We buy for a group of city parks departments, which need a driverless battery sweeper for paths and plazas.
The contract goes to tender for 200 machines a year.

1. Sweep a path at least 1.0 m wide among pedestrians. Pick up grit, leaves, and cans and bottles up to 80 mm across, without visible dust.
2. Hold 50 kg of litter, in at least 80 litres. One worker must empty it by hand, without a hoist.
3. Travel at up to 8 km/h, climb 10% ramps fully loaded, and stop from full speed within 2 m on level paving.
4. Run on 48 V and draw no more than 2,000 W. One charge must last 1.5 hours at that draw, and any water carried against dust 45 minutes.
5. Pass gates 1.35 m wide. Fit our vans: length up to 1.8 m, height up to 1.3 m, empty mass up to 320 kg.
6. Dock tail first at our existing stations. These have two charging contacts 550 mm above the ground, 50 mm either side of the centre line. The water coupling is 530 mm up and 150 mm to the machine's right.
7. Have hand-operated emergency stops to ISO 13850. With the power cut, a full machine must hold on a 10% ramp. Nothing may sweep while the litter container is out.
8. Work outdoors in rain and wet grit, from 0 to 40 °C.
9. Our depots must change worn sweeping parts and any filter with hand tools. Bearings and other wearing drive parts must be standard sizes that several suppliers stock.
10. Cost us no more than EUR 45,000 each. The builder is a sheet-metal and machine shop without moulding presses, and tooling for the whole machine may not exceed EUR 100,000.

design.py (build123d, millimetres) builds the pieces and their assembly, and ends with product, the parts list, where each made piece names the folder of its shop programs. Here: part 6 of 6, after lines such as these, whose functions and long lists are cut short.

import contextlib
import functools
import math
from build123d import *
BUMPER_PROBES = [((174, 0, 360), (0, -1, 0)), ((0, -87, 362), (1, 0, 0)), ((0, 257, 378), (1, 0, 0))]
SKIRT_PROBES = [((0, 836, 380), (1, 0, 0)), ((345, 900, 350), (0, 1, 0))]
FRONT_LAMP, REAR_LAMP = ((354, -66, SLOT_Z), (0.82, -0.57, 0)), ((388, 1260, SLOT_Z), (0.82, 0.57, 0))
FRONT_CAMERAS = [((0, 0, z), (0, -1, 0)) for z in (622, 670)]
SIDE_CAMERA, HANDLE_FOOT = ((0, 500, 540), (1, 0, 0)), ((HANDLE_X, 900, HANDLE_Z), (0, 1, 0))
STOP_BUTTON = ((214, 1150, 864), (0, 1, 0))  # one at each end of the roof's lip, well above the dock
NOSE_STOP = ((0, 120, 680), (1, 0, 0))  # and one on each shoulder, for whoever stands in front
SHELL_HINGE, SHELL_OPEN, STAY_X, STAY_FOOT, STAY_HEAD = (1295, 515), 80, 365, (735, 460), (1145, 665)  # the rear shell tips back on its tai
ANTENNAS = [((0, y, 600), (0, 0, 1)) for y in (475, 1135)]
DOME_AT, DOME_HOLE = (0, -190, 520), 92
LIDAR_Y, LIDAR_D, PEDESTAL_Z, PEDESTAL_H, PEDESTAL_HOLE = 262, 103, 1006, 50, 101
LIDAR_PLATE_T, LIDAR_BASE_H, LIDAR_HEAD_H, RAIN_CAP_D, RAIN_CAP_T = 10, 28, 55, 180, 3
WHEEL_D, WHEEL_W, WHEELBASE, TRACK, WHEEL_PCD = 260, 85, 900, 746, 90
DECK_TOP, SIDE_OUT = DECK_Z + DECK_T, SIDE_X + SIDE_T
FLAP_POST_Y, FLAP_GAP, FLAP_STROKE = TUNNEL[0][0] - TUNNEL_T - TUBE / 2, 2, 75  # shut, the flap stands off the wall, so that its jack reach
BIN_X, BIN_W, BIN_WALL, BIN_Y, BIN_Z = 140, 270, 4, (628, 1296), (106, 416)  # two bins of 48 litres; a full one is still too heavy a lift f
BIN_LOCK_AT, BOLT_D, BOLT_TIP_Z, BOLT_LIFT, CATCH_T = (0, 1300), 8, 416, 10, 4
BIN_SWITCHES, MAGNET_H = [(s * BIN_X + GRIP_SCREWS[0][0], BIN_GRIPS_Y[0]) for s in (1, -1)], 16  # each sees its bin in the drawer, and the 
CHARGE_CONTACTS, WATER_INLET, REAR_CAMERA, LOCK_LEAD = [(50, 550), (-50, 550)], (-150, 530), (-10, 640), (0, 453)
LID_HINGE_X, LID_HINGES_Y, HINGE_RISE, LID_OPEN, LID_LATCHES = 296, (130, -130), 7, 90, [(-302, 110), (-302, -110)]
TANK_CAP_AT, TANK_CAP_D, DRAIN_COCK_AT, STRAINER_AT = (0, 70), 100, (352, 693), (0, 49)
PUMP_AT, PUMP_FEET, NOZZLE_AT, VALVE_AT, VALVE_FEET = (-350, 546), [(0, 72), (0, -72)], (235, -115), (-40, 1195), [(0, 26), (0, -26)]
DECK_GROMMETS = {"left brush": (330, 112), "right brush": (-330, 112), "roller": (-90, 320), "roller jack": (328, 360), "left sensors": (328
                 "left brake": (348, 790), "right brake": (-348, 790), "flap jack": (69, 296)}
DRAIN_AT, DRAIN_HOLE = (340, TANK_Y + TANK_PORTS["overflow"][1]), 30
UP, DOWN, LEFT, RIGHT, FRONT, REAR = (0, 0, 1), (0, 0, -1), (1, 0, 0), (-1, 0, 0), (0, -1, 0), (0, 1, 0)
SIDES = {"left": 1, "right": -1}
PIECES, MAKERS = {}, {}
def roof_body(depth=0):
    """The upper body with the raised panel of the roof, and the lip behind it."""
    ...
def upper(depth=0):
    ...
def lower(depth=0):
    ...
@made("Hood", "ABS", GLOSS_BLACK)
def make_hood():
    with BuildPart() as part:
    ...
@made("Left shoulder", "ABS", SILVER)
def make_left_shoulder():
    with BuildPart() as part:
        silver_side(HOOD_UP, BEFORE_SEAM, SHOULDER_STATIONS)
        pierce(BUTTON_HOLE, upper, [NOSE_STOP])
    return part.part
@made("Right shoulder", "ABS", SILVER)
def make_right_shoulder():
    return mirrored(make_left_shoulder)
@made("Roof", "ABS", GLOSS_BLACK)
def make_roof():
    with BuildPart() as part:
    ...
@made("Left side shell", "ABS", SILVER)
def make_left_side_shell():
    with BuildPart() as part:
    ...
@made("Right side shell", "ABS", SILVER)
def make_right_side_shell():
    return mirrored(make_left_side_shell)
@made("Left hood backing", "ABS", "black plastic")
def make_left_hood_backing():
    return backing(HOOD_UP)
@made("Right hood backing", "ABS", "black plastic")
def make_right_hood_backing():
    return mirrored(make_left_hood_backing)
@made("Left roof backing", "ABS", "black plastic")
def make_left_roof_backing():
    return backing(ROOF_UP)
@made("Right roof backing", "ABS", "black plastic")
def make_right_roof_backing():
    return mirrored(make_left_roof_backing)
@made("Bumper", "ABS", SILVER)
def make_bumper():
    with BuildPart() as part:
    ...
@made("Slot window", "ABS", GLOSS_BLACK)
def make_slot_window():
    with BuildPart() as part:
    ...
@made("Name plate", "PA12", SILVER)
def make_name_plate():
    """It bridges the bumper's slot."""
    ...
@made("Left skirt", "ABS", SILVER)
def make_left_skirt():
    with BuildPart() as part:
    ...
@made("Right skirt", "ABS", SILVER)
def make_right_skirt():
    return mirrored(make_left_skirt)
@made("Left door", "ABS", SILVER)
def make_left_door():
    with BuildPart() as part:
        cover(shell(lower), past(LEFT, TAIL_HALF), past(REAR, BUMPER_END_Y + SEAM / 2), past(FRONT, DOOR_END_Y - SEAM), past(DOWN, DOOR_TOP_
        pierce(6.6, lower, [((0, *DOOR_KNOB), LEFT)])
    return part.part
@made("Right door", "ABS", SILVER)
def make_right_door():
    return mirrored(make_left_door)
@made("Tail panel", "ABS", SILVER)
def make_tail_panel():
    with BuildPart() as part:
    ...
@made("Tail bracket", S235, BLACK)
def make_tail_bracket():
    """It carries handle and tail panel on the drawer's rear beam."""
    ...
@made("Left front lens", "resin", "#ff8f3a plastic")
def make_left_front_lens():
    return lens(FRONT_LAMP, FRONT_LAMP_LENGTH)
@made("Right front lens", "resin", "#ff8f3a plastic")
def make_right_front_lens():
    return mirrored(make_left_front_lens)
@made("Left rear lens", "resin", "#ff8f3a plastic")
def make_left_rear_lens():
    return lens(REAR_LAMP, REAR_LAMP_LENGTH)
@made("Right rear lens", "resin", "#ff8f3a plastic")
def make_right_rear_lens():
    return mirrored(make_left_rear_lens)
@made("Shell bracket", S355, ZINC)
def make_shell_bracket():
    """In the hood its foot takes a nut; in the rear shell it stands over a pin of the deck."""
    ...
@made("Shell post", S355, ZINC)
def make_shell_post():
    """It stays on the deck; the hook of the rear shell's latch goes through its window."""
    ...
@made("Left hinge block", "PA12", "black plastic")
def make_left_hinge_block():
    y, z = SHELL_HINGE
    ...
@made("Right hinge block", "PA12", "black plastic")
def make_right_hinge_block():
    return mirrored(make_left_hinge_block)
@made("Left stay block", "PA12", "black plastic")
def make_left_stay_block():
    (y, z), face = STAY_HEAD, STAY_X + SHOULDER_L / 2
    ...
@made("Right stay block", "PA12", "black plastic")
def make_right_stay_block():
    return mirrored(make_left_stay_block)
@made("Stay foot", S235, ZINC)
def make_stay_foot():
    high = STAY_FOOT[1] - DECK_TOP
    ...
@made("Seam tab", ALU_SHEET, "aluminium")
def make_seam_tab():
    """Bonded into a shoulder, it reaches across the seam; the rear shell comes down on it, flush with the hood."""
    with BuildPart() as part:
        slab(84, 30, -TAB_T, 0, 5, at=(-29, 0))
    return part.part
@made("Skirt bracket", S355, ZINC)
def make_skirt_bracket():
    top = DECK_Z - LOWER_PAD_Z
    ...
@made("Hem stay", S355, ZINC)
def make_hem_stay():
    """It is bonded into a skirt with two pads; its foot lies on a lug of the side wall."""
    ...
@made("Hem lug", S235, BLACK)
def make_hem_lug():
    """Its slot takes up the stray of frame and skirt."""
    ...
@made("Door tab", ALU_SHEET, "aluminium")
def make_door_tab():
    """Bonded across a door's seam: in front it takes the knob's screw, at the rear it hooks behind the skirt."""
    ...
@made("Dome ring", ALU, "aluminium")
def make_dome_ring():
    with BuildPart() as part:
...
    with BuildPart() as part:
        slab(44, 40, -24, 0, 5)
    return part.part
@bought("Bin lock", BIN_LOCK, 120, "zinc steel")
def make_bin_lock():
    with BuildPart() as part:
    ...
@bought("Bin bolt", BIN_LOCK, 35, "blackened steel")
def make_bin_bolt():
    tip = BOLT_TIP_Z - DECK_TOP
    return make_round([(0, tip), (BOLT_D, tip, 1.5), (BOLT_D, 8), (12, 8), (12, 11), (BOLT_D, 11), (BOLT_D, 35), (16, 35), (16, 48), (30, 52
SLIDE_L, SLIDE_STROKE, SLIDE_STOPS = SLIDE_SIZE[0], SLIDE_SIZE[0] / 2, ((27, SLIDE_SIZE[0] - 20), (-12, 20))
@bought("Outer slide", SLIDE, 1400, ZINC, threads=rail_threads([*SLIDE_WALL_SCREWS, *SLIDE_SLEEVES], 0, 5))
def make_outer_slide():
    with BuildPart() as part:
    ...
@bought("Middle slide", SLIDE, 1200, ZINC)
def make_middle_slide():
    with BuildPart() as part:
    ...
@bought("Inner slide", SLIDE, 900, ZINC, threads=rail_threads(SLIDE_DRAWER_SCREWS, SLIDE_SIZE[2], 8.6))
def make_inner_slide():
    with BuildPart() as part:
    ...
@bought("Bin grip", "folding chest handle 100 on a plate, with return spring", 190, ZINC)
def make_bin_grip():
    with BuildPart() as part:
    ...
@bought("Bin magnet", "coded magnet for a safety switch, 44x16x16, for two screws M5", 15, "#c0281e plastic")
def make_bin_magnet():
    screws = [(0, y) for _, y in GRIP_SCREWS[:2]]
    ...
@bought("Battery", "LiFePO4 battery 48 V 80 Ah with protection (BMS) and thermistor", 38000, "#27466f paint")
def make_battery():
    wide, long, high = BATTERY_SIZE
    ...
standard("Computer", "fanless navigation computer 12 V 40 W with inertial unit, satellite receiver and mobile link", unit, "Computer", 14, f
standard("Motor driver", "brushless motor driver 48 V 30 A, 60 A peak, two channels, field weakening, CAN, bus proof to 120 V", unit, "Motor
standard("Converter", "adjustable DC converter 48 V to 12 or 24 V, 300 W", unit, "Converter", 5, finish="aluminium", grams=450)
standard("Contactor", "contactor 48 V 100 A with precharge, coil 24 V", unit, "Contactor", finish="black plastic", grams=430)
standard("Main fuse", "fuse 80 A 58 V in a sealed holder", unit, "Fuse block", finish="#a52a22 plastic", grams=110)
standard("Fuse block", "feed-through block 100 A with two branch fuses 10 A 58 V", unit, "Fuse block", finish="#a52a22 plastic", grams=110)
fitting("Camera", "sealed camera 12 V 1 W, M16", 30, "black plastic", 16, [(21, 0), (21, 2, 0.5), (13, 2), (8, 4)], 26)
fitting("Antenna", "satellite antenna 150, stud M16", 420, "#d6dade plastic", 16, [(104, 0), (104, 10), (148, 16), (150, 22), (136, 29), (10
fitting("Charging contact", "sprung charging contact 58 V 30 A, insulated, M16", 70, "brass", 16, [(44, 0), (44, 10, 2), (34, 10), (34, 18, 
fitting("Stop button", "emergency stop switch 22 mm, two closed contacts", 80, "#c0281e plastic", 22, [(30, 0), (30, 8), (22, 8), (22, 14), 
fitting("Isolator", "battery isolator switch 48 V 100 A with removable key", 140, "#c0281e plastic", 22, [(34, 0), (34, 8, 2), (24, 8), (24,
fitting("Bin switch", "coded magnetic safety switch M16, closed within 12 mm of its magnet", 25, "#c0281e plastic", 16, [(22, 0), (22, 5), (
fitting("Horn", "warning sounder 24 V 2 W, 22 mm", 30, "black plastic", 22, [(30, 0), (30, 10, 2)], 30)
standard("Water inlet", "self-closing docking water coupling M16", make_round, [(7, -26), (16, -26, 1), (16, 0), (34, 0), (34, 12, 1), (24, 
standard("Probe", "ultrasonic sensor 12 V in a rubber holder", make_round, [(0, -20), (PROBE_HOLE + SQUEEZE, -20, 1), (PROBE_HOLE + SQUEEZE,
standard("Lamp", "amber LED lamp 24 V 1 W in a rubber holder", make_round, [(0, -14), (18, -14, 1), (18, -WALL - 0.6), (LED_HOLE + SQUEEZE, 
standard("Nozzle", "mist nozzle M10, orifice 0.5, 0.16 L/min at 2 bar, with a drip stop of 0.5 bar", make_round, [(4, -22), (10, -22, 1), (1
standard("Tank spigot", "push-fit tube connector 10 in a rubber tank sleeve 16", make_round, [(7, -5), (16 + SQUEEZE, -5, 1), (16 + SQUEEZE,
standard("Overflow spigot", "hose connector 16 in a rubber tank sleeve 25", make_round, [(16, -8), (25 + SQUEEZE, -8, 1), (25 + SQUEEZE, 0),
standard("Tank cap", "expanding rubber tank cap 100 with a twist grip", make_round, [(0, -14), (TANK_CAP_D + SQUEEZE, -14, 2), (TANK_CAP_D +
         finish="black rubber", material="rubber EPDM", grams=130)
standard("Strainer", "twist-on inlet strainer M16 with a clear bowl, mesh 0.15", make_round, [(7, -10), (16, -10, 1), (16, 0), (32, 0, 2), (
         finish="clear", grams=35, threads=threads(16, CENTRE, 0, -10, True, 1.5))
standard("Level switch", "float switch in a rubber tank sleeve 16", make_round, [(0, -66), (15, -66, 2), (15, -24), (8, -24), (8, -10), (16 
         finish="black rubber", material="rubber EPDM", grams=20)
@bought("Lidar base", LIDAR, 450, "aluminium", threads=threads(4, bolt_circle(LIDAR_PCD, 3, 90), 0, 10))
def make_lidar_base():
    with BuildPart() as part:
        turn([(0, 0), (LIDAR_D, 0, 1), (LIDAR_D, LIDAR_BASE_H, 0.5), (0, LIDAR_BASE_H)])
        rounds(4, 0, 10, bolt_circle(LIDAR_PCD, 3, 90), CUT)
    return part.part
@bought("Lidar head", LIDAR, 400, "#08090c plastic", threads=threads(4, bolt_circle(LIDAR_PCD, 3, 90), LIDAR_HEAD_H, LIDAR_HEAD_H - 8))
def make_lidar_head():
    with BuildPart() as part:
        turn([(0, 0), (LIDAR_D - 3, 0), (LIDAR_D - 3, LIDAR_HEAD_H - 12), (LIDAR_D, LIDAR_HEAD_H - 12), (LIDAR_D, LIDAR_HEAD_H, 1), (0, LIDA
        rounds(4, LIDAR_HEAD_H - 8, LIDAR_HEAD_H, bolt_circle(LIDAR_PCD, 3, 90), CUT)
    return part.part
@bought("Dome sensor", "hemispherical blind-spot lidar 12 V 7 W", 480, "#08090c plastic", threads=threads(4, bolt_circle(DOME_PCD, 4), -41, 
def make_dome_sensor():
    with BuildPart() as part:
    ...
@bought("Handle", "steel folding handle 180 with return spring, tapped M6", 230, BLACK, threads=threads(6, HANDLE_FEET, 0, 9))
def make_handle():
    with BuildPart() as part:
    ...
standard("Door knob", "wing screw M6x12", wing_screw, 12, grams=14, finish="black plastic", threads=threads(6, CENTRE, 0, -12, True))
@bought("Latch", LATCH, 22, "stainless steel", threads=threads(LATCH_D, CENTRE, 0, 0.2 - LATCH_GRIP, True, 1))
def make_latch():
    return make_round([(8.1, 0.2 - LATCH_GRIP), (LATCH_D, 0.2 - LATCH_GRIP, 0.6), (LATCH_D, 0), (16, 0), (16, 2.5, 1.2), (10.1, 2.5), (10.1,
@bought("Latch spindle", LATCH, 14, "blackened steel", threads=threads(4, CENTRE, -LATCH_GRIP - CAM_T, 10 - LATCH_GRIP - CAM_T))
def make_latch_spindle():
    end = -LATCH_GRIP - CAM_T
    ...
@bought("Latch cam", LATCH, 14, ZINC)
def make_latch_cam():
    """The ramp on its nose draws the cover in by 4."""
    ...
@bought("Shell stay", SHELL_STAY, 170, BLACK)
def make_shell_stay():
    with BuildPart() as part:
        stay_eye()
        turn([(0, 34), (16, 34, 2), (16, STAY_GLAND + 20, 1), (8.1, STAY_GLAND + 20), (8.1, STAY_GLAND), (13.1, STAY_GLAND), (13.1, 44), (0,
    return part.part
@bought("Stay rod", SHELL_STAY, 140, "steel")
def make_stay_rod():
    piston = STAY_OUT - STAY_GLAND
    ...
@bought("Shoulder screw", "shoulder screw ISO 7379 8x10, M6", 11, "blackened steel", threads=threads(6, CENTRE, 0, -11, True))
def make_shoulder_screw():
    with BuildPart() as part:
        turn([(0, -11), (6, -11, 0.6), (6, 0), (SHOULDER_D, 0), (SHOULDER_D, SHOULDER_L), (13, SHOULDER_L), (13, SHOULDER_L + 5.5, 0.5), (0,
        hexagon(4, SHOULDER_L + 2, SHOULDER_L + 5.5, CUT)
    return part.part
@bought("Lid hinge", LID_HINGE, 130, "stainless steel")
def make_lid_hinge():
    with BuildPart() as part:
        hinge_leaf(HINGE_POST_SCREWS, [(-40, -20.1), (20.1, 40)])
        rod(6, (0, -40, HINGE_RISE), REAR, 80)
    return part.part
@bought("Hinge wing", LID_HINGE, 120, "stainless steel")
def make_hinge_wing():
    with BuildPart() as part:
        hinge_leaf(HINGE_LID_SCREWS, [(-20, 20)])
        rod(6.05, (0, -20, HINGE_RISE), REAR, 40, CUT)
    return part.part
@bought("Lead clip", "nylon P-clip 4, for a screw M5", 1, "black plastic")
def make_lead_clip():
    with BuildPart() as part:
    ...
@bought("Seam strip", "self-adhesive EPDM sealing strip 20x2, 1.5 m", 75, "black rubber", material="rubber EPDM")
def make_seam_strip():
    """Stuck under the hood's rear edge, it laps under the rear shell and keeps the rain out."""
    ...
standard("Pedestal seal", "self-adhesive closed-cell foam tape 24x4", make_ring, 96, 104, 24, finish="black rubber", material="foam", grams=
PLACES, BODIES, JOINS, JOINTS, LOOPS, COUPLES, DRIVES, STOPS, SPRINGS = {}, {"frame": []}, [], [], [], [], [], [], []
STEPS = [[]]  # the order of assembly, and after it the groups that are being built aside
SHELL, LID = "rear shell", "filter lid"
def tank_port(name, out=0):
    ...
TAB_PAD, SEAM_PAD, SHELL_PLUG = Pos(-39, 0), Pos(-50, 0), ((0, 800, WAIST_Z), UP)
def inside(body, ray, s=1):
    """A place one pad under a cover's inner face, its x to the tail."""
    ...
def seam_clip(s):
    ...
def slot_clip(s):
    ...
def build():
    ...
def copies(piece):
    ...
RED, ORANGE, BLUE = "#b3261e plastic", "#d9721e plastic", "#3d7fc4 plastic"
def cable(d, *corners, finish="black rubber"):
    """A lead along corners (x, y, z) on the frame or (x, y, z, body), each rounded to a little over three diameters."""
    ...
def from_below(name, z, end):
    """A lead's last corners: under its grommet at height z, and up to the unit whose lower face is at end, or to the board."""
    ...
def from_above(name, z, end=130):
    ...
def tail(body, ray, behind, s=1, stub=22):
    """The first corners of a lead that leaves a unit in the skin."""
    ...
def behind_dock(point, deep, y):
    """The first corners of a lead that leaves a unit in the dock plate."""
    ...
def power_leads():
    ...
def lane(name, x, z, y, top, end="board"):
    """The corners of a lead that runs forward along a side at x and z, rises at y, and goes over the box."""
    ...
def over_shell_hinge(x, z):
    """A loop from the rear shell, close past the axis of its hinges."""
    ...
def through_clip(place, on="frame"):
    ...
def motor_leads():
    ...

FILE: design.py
def sensor_leads():
    """The rear shell's four sensor leads meet in one plug. The stop buttons at the tail and on the right of the nose lie in series, and so do the drawer's bolt, both bin switches and the button on the left of the nose."""
    top, low_camera, high_camera = 873, *(tail(upper, ray, 26) for ray in FRONT_CAMERAS)

    def plug(*points):
        return on_shell((inside(roof_body, SHELL_PLUG) * Pos(*point)).position for point in points)

    def on_shell(points):
        return [(*point, SHELL) for point in points]

    left_stop, right_stop = (on_shell(tail(roof_body, STOP_BUTTON, 40, s, 30)) for s in (1, -1))
    left_nose, right_nose = (tail(upper, NOSE_STOP, 40, s) for s in (1, -1))
    left_bin, right_bin = ([(*point, DECK_TOP + 22), (*point, 480)] for point in BIN_SWITCHES)
    leads = [cable(5, (0, LIDAR_Y, PEDESTAL_Z + PEDESTAL_H + LIDAR_PLATE_T), (0, LIDAR_Y, 810), (-60, 295, 810), (-125, 295, 885), *from_above("lidar", 885)),
             cable(5, (0, DOME_AT[1] + 41, DOME_AT[2]), (0, -110, DOME_AT[2]), (-172, -110, 486), *from_below("dome", 486, 20)),
             cable(4, *low_camera, (-60, -60, 760), (-140, 90, top), *from_above("low camera", top)),
             cable(4, *high_camera, (-40, -50, 790), (-110, 90, top), *from_above("high camera", top)),
             cable(4, *behind_dock(REAR_CAMERA, 26, 1150), (-304, 1150, 522), *lane("rear camera", -304, 522, 284, top, 130)),
             cable(6, *left_stop, *right_stop[::-1], finish=RED),
             cable(6, *right_stop, *over_shell_hinge(-252, 522), (-312, 1140, 522), (-312, 270, 522), (-312, 270, 669), *right_nose[::-1], finish=RED),
             cable(6, *right_nose, (-270, 130, 893), *from_above("stop", 893, "board"), finish=RED),
             cable(4, (0, BIN_LOCK_AT[1] - 19, LOCK_LEAD[1]), (0, 1245, LOCK_LEAD[1]), (0, 1215, 480), (0, 1132, 480), (-296, 1132, 480), (-296, 708, 480), *right_bin[::-1], finish=RED),
             cable(4, *right_bin, *left_bin[::-1], finish=RED),
             cable(4, *left_bin, (270, 700, 538), (306, 690, 538), (306, 282, 538), (306, 282, 669), *left_nose[::-1], finish=RED),
             cable(4, *left_nose, (270, 130, 920), *from_above("guard", 920, "board"), finish=RED),
             cable(4, *(tank_port(name, out).position for name, out in (("empty", 20), ("empty", 38), ("level", 38), ("level", 20)))),
             cable(4, tank_port("level", 20).position, tank_port("level", 45).position, (270, 300, 885), *from_above("level", 885, "board")),
             cable(4, *on_shell(tail(roof_body, ANTENNAS[0], 18, stub=40)), *plug((0, 60, -14), (0, 20, -14))),
             cable(4, *on_shell(tail(roof_body, ANTENNAS[1], 18, stub=30)), *plug((0, -60, -14), (0, -20, -14))),
             cable(9, *plug((0, 0, -24), (0, 0, -60)), (-190, 1120, 830, SHELL), *over_shell_hinge(-238, 522), (-238, 1150, 500), (-322, 1150, 500), *lane("shell", -322, 500, 290, 878, 130))]
    for side, s in SIDES.items():
        hole, name = DECK_GROMMETS[f"{side} sensors"], f"{side} sensors"
        nose, corner, front = (tail(lower, ray, 20, s, 18) for ray in BUMPER_PROBES)
        rear, last = (tail(lower, ray, 20, s, 18) for ray in SKIRT_PROBES)
        front_lamp, rear_lamp = (tail(lower, ray, 14, s) for ray in (FRONT_LAMP, REAR_LAMP))
        leads += [cable(4, *on_shell(tail(upper, SIDE_CAMERA, 26, s, 16)), *through_clip(seam_clip(s), SHELL)[::s], (s * 320, 470, 890, SHELL), (s * 220, 600, 945, SHELL), *plug((-s * 120, 0, -14), (-s * 22, 0, -14))),
                  cable(4, *front, (s * 398, hole[1], 380), (*hole, 390), (*hole, 452), (s * 305, 190, 446), *from_below(name, 446, "board")),
                  cable(4, *front, (s * 385, 60, 402), *front_lamp[::-1]),
                  cable(4, *corner, *through_clip(slot_clip(s))[::-s], *nose[::-1]),
                  *(cable(4, *a, *b[::-1]) for a, b in ((front_lamp, corner), (front, rear), (rear, rear_lamp), (rear_lamp, last)))]
    return leads


def hoses():
    """The level switch shuts the valve. Should that fail, the wide overflow takes the whole flow without pressure; it also lets the tank breathe."""
    (filler, outlet, drain, overflow), (x, y), (u, v) = (tank_port(name, 20).position for name in ("filler", "outlet", "drain", "overflow")), NOZZLE_AT, VALVE_AT
    low, inlet = DECK_TOP + 15, (PUMP_AT[0], PUMP_AT[1] + STRAINER_AT[1])
    return [cable(22, overflow, (*DRAIN_AT, overflow.Z), (*DRAIN_AT, 300), finish=BLUE),
            cable(10, *behind_dock(WATER_INLET, 26, v), (WATER_INLET[0], v, low), (u - 30, v, low), finish=BLUE),
            cable(10, (u + 30, v, low), (332, v, low), (332, filler.Y, low), (332, filler.Y, filler.Z), filler, finish=BLUE),
            cable(10, outlet, (outlet.X, outlet.Y, 610), (-280, outlet.Y, 605), (*inlet, 600), (*inlet, DECK_TOP + 116), finish=BLUE),
            cable(10, drain, (drain.X, drain.Y, 610), (180, DRAIN_COCK_AT[1], 590), (*DRAIN_COCK_AT, 570), (*DRAIN_COCK_AT, DECK_TOP + 48), finish=BLUE),
            cable(8, (-338, 573, 495), (-338, 573, 590), (-322, -10, 590), (-x, y, 540), (-x, y, 451), finish=BLUE),
            cable(8, (-362, 573, 495), (-362, 573, 605), (-335, -20, 605), (-160, -90, 590), (x, y, 540), (x, y, 451), finish=BLUE)]


if __name__ == "__main__":
    build()
    assembly = Compound(children=[
        *copies("Deck"),  # Deck
        *copies("Cross member"),  # Cross member
        *copies("Nose rail"),  # Nose rail
        *copies("Nose rib"),  # Nose rib
        *copies("Brush post"),  # Brush post
        *copies("Side wall"),  # Side wall
        *copies("Tunnel roof"),  # Tunnel roof
        *copies("Tunnel sill"),  # Tunnel sill
        *copies("Flap post"),  # Flap post
        *copies("Flap cheek"),  # Flap cheek
        *copies("Mouth plate"),  # Mouth plate
        *copies("Axle doubler"),  # Axle doubler
        *copies("Pivot boss"),  # Pivot boss
        *copies("Hem lug"),  # Hem lug
        *copies("Jack cheek"),  # Jack cheek
        *copies("Roller cheek"),  # Roller cheek
        *copies("Dock plate"),  # Dock plate
        *copies("Isolator post"),  # Isolator post
        *copies("Head plate"),  # Head plate
        *copies("Filter peg"),  # Filter peg
        *copies("Lid post"),  # Lid post
        *copies("Filter wall"),  # Filter wall
        *copies("Lid keeper"),  # Lid keeper
        *copies("Pivot bush"),  # Pivot bush
        *copies("Deck grommet"),  # Deck grommet
        *copies("Drain grommet"),  # Drain grommet
        *copies("Bin seal"),  # Bin seal
        *copies("Seal frame"),  # Seal frame
        *copies("Mouth seal"),  # Mouth seal
        *copies("Stub axle"),  # Stub axle
        *copies("Screw M8x20"),  # Screw M8x20
        *copies("Wheel brake"),  # Wheel brake
        *copies("Brake disc"),  # Brake disc
        *copies("Screw M6x50"),  # Screw M6x50
        *copies("Rear hub"),  # Rear hub
        *copies("Outer ring"),  # Outer ring
        *copies("Inner ring"),  # Inner ring
        *copies("Axle spacer"),  # Axle spacer
        *copies("Axle nut"),  # Axle nut
        *copies("Rim"),  # Rim
        *copies("Tyre"),  # Tyre
        *copies("Screw M8x16"),  # Screw M8x16
        *copies("Brush link"),  # Brush link
        *copies("Link bush"),  # Link bush
        *copies("Link pin"),  # Link pin
        *copies("Clip"),  # Clip
        *copies("Spring pin"),  # Spring pin
        *copies("Left carrier"),  # Left carrier
        *copies("Carrier post"),  # Carrier post
        *copies("Jack"),  # Jack
        *copies("Jack rod"),  # Jack rod
        *copies("Brush spring"),  # Brush spring
        *copies("Brush motor"),  # Brush motor
        *copies("Brush shaft"),  # Brush shaft
        *copies("Brush guard"),  # Brush guard
        *copies("Screw M6x20"),  # Screw M6x20
        *copies("Brush hub"),  # Brush hub
        *copies("End washer M6"),  # End washer M6
        *copies("Button screw M6x16"),  # Button screw M6x16
        *copies("Right carrier"),  # Right carrier
        *copies("Cross shaft"),  # Cross shaft
        *copies("Shim"),  # Shim
        *copies("Roller tube"),  # Roller tube
        *copies("Idle stub"),  # Idle stub
        *copies("Drive stub"),  # Drive stub
        *copies("String guard"),  # String guard
        *copies("Rear flap"),  # Rear flap
        *copies("Long strip"),  # Long strip
        *copies("Button screw M5x16"),  # Button screw M5x16
        *copies("Lock nut M5"),  # Lock nut M5
        *copies("Corner flap"),  # Corner flap
        *copies("Corner strip"),  # Corner strip
        *copies("Roller hatch"),  # Roller hatch
        *copies("Button screw M5x10"),  # Button screw M5x10
        *copies("Side flap"),  # Side flap
        *copies("Short strip"),  # Short strip
        *copies("Button screw M5x12"),  # Button screw M5x12
        *copies("Lift arm"),  # Lift arm
        *copies("Arm hub"),  # Arm hub
        *copies("Arm stud"),  # Arm stud
        *copies("Motor arm"),  # Motor arm
        *copies("Roller motor"),  # Roller motor
        *copies("Roller motor shaft"),  # Roller motor shaft
        *copies("Washer M6"),  # Washer M6
        *copies("Cross pin"),  # Cross pin
        *copies("Bearing housing"),  # Bearing housing
        *copies("Roller outer ring"),  # Roller outer ring
        *copies("Roller inner ring"),  # Roller inner ring
        *copies("Key 8x25"),  # Key 8x25
        *copies("Motor pulley"),  # Motor pulley
        *copies("Roller pulley"),  # Roller pulley
        *copies("End washer M8"),  # End washer M8
        *copies("Button screw M8x16"),  # Button screw M8x16
        *copies("Belt"),  # Belt
        *copies("Short pillar"),  # Short pillar
        *copies("Belt guard"),  # Belt guard
        *copies("Screw M6x60"),  # Screw M6x60
        *copies("Flap carrier"),  # Flap carrier
        *copies("Flap arm"),  # Flap arm
        *copies("Front flap"),  # Front flap
        *copies("Flap jack"),  # Flap jack
        *copies("Flap jack rod"),  # Flap jack rod
        *copies("Dowel"),  # Dowel
        *copies("Steering head"),  # Steering head
        *copies("Bearing cup"),  # Bearing cup
        *copies("Bearing cone"),  # Bearing cone
        *copies("Fork crown"),  # Fork crown
        *copies("Steering column"),  # Steering column
        *copies("Left fork leg"),  # Left fork leg
        *copies("Right fork leg"),  # Right fork leg
        *copies("Lower dust ring"),  # Lower dust ring
        *copies("Abutment ring"),  # Abutment ring
        *copies("Column liner"),  # Column liner
        *copies("Lead clamp"),  # Lead clamp
        *copies("Screw M5x25"),  # Screw M5x25
        *copies("Front hub"),  # Front hub
        *copies("Front axle"),  # Front axle
        *copies("Key 8x50"),  # Key 8x50
        *copies("Traction motor"),  # Traction motor
        *copies("Traction shaft"),  # Traction shaft
        *copies("Button screw M6x20"),  # Button screw M6x20
        *copies("Sprocket key"),  # Sprocket key
        *copies("Motor sprocket"),  # Motor sprocket
        *copies("Axle sprocket"),  # Axle sprocket
        *copies("Chain"),  # Chain
        *copies("Shoe bracket"),  # Shoe bracket
        *copies("Chain shoe"),  # Chain shoe
        *copies("Guard pillar"),  # Guard pillar
        *copies("Chain guard"),  # Chain guard
        *copies("Key 12x28"),  # Key 12x28
        *copies("Steering gear"),  # Steering gear
        *copies("Stop pin"),  # Stop pin
        *copies("Upper dust ring"),  # Upper dust ring
        *copies("Column washer"),  # Column washer
        *copies("Column nut"),  # Column nut
        *copies("Long pillar"),  # Long pillar
        *copies("Steering bridge"),  # Steering bridge
        *copies("Steering servo"),  # Steering servo
        *copies("Servo shaft"),  # Servo shaft
        *copies("Screw M5x16"),  # Screw M5x16
        *copies("Steering pinion"),  # Steering pinion
        *copies("Screw M6x110"),  # Screw M6x110
        *copies("Encoder"),  # Encoder
        *copies("Encoder hub"),  # Encoder hub
        *copies("Set screw"),  # Set screw
        *copies("Screw M4x8"),  # Screw M4x8
        *copies("Lead gallows"),  # Lead gallows
        *copies("Screw M5x10"),  # Screw M5x10
        *copies("Main fuse"),  # Main fuse
        *copies("Horn"),  # Horn
        *copies("Seal washer M22"),  # Seal washer M22
        *copies("Panel nut M22"),  # Panel nut M22
        *copies("Charging contact"),  # Charging contact
        *copies("Seal washer M16"),  # Seal washer M16
        *copies("Panel nut M16"),  # Panel nut M16
        *copies("Water inlet"),  # Water inlet
        *copies("Camera"),  # Camera
        *copies("Isolator"),  # Isolator
        *copies("Pump"),  # Pump
        *copies("Fill valve"),  # Fill valve
        *copies("Strainer"),  # Strainer
        *copies("Drain cock"),  # Drain cock
        *copies("Cock plug"),  # Cock plug
        *copies("Bin switch"),  # Bin switch
        *copies("Lid grommet"),  # Lid grommet
        *copies("Nozzle"),  # Nozzle
        *copies("Bin lock"),  # Bin lock
        *copies("Bin bolt"),  # Bin bolt
        *copies("Cross rail"),  # Cross rail
        *copies("Front post"),  # Front post
        *copies("Frame foot"),  # Frame foot
        *copies("Side rail"),  # Side rail
        *copies("Mast"),  # Mast
        *copies("Mast plate"),  # Mast plate
        *copies("Tank bearer"),  # Tank bearer
        *copies("Rear post"),  # Rear post
        *copies("Rivet nut M5"),  # Rivet nut M5
        *copies("Rail bush"),  # Rail bush
        *copies("Screw M6x12"),  # Screw M6x12
        *copies("Battery"),  # Battery
        *copies("Battery clamp"),  # Battery clamp
        *copies("Battery pad"),  # Battery pad
        *copies("Screw M6x10"),  # Screw M6x10
        *copies("Tank cradle"),  # Tank cradle
        *copies("Water tank"),  # Water tank
        *copies("Tank spigot"),  # Tank spigot
        *copies("Overflow spigot"),  # Overflow spigot
        *copies("Level switch"),  # Level switch
        *copies("Tank cap"),  # Tank cap
        *copies("Tank strap"),  # Tank strap
        *copies("Duct socket"),  # Duct socket
        *copies("Duct gasket"),  # Duct gasket
        *copies("Filter"),  # Filter
        *copies("Filter gasket"),  # Filter gasket
        *copies("Filter lid"),  # Filter lid
        *copies("Clinch nut M6"),  # Clinch nut M6
        *copies("Lid gasket"),  # Lid gasket
        *copies("Fan"),  # Fan
        *copies("Impeller"),  # Impeller
        *copies("Exhaust duct"),  # Exhaust duct
        *copies("Shaker frame"),  # Shaker frame
        *copies("Shaker mount"),  # Shaker mount
        *copies("Shaker"),  # Shaker
        *copies("Hinge wing"),  # Hinge wing
        *copies("Lid hinge"),  # Lid hinge
        *copies("Latch"),  # Latch
        *copies("Latch spindle"),  # Latch spindle
        *copies("Seal washer M12"),  # Seal washer M12
        *copies("Panel nut M12"),  # Panel nut M12
        *copies("Latch cam"),  # Latch cam
        *copies("Button screw M4x8"),  # Button screw M4x8
        *copies("Electronics box"),  # Electronics box
        *copies("Clinch nut M4"),  # Clinch nut M4
        *copies("Standoff"),  # Standoff
        *copies("Box grommet"),  # Box grommet
        *copies("Controller board"),  # Controller board
        *copies("Screw M3x6"),  # Screw M3x6
        *copies("Computer"),  # Computer
        *copies("Motor driver"),  # Motor driver
        *copies("Converter"),  # Converter
        *copies("Contactor"),  # Contactor
        *copies("Fuse block"),  # Fuse block
        *copies("Box lid"),  # Box lid
        *copies("Box gasket"),  # Box gasket
        *copies("Cooling fan"),  # Cooling fan
        *copies("Air cowl"),  # Air cowl
        *copies("Drawer side"),  # Drawer side
        *copies("Drawer bearer"),  # Drawer bearer
        *copies("Drawer catch"),  # Drawer catch
        *copies("Tail bracket"),  # Tail bracket
        *copies("Slide shim"),  # Slide shim
        *copies("Inner slide"),  # Inner slide
        *copies("Middle slide"),  # Middle slide
        *copies("Outer slide"),  # Outer slide
        *copies("Buffer"),  # Buffer
        *copies("Tail panel"),  # Tail panel
        *copies("Handle"),  # Handle
        *copies("Screw M6x16"),  # Screw M6x16
        *copies("Bin"),  # Bin
        *copies("Backing plate"),  # Backing plate
        *copies("Bin grip"),  # Bin grip
        *copies("Bin magnet"),  # Bin magnet
        *copies("Slide sleeve"),  # Slide sleeve
        *copies("Wide washer M5"),  # Wide washer M5
        *copies("Bumper"),  # Bumper
        *copies("Slot window"),  # Slot window
        *copies("Name plate"),  # Name plate
        *copies("Bonding pad"),  # Bonding pad
        *copies("Skirt bracket"),  # Skirt bracket
        *copies("Probe"),  # Probe
        *copies("Lamp"),  # Lamp
        *copies("Left front lens"),  # Left front lens
        *copies("Lead clip"),  # Lead clip
        *copies("Door tab"),  # Door tab
        *copies("Right front lens"),  # Right front lens
        *copies("Left skirt"),  # Left skirt
        *copies("Hem stay"),  # Hem stay
        *copies("Left rear lens"),  # Left rear lens
        *copies("Right skirt"),  # Right skirt
        *copies("Right rear lens"),  # Right rear lens
        *copies("Roller shell"),  # Roller shell
        *copies("Idler spacer"),  # Idler spacer
        *copies("Idler arm"),  # Idler arm
        *copies("Left door"),  # Left door
        *copies("Door knob"),  # Door knob
        *copies("Right door"),  # Right door
        *copies("Hood"),  # Hood
        *copies("Dome ring"),  # Dome ring
        *copies("Dome sensor"),  # Dome sensor
        *copies("Screw M4x12"),  # Screw M4x12
        *copies("Shell bracket"),  # Shell bracket
        *copies("Left hood backing"),  # Left hood backing
        *copies("Left shoulder"),  # Left shoulder
        *copies("Right hood backing"),  # Right hood backing
        *copies("Right shoulder"),  # Right shoulder
        *copies("Seam strip"),  # Seam strip
        *copies("Seam tab"),  # Seam tab
        *copies("Pedestal"),  # Pedestal
        *copies("Pedestal seal"),  # Pedestal seal
        *copies("Mast grommet"),  # Mast grommet
        *copies("Lidar plate"),  # Lidar plate
        *copies("Lidar base"),  # Lidar base
        *copies("Lidar head"),  # Lidar head
        *copies("Screw M4x16"),  # Screw M4x16
        *copies("Rain cap"),  # Rain cap
        *copies("Roof"),  # Roof
        *copies("Antenna"),  # Antenna
        *copies("Shell plug"),  # Shell plug
        *copies("Left roof backing"),  # Left roof backing
        *copies("Left side shell"),  # Left side shell
        *copies("Left hinge block"),  # Left hinge block
        *copies("Insert M6"),  # Insert M6
        *copies("Left stay block"),  # Left stay block
        *copies("Stop button"),  # Stop button
        *copies("Shell post"),  # Shell post
        *copies("Shell stay"),  # Shell stay
        *copies("Stay rod"),  # Stay rod
        *copies("Stay foot"),  # Stay foot
        *copies("Shoulder screw"),  # Shoulder screw
        *copies("Right roof backing"),  # Right roof backing
        *copies("Right side shell"),  # Right side shell
        *copies("Right hinge block"),  # Right hinge block
        *copies("Right stay block"),  # Right stay block
        *copies("Brush disc"),  # Brush disc
        *copies("Bristles"),  # Bristles
        *copies("Wide washer M8"),  # Wide washer M8
        *copies("Screw M8x35"),  # Screw M8x35
    ])
    product = {
        "name": "Driverless outdoor sweeper",
        "yearly": 200,
        "pieces": {piece: PIECES[piece] for piece in PLACES},
        "bodies": BODIES,
        "joins": JOINS,
        "joints": JOINTS,
        "stops": STOPS,
        "loops": LOOPS,
        "springs": SPRINGS,
        "couples": COUPLES,
        "drives": DRIVES,
        "rolls": {"along": FRONT, "wheels": [["front wheel", "Tyre-3"], ["left wheel", "Tyre-1"], ["right wheel", "Tyre-2"]], "driven_by": "front wheel"},
        "tools": [{"on": f"Bin-{k}", "at": [s * BIN_X, WHEELBASE, BIN_Z[0] + BIN_WALL], "payload_kg": 25} for k, s in ((1, 1), (2, -1))],  # 50 kg of litter in all
        "carries": [{"on": ["Bin-1", "Bin-2"], "newtons": 500}, {"on": ["Water tank-1"], "newtons": 250}],
        # Rails: 48 V 42 A from the battery through main fuse (80 A), the keyed isolator in the tail and the fuse block; 48 V drive bus behind the contactor (10 mm2);
        #   24 V 12 A from converter 1 to the controller board and 12 V 8 A from converter 2 to the computer, each behind a 10 A fuse.
        #   On the board the 24 V part: 10 A and a relay for the small drives, 2 A for the rest, and a resettable fuse of 0.5 A for each thin loom.
        #   The charging contacts (48 V 20 A) go to the battery's own switch, and are dead until the robot has docked.
        # Driver 1: roller motor, 20 A. Driver 2: steering servo, 5 A. Driver 4: both brush motors, 2.5 A each.
        # Driver 3: traction motor, 20 A and 36 A peak (3 x 2.5 mm2); its brake and encoder have a cable of their own. Both run up the steering column.
        #   A stop at full speed ends the field weakening with the contactor open, so all four drivers bear the traction motor's back-EMF.
        # Controller board: three actuators (bridges, 1.3 A, with potentiometers) and the flap's (bridge, 1 A); fan 3.3 A, both wheel brakes 1.7 A, shaker, pump, fill valve, horn, lamps
        #   and contactor coil (low-side switches); cooling fan, always on; the tank's full and empty switches; steering encoder, battery, drivers and computer on CAN;
        #   one loom a side for five probes and two lamps. The shaker runs only with the fan off, and the empty switch stops the pump.
        #   Supply, 24 V loads, actuators, sensor looms, CAN, level switches, guard switches and stop buttons each have their own kind of plug.
        # The drawer's bolt, both bin switches and all four stop buttons feed, in series, the coils of contactor and relay, and the drivers' enable line:
        #   each cuts the drive bus, actuators, fan, shaker and pump, and the spring brakes of the motor and of both rear wheels close.
        # Computer: lidar and dome sensor (Ethernet and 12 V), five cameras, two antennas.
        "cables": power_leads() + motor_leads() + sensor_leads() + hoses(),
        "order": STEPS[0],
        "show": [{"move": {"left lift": 69, "right lift": 69, "roller lift": 29, "left jack.slide": 0, "right jack.slide": 0, "roller jack.slide": 0}, "seconds": 0.7},
                 {"move": {"left lift": 0, "right lift": 0, "roller lift": 0, "left brush": 360, "right brush": 360}, "seconds": 0.7},
                 {"move": {"left lift": -20, "left jack.slide": 20, "right lift": -20, "right jack.slide": 20, "roller lift": -11, "roller jack.slide": 11, "left brush": 540, "right brush": 540}, "seconds": 0.3},
                 {"move": {"front wheel": 360, "left brush": 1800, "right brush": 1800, "roller": 3600, "fan": 7200, "flap lift": FLAP_STROKE}, "seconds": 1.8, "steady": True},
                 {"move": {"steering": 60, "left brush": 2520, "right brush": 2520, "roller": 5400}, "seconds": 1},
                 {"move": {"steering": -30, "left brush": 3420, "right brush": 3420, "roller": 7920, "flap lift": 0}, "seconds": 1.3},
                 {"move": {"steering": 0, "bin bolt": BOLT_LIFT}, "seconds": 0.5},
                 {"move": {"left slide": SLIDE_STROKE, "right slide": SLIDE_STROKE, "bin": SLIDE_STROKE}, "seconds": 0.8},
                 {"move": {"left slide": 0, "right slide": 0, "bin": 0}, "seconds": 0.8},
                 {"move": {"bin bolt": 0, "left latch": 90, "right latch": 90}, "seconds": 0.2},
                 {"move": {SHELL: SHELL_OPEN}, "seconds": 0.8},
                 {"move": {"rear lid latch": 90, "front lid latch": 90}, "seconds": 0.2},
                 {"move": {LID: LID_OPEN}, "seconds": 0.6},
                 {"move": {LID: 0}, "seconds": 0.5},
                 {"move": {"rear lid latch": 0, "front lid latch": 0}, "seconds": 0.1},
                 {"move": {SHELL: 0}, "seconds": 0.7},
                 {"move": {"left latch": 0, "right latch": 0}, "seconds": 0.1}],
        "spec": {"size": [1200, 1630, None], "grams": 320000, "volts": 48, "watts": 2000,
                 "flows": [{"of": "water", "bar": 0.02, "bore": 6, "in": tank_port("filler", 15).position, "out": tank_port(port, 15).position} for port in ("outlet", "overflow")]},
    }
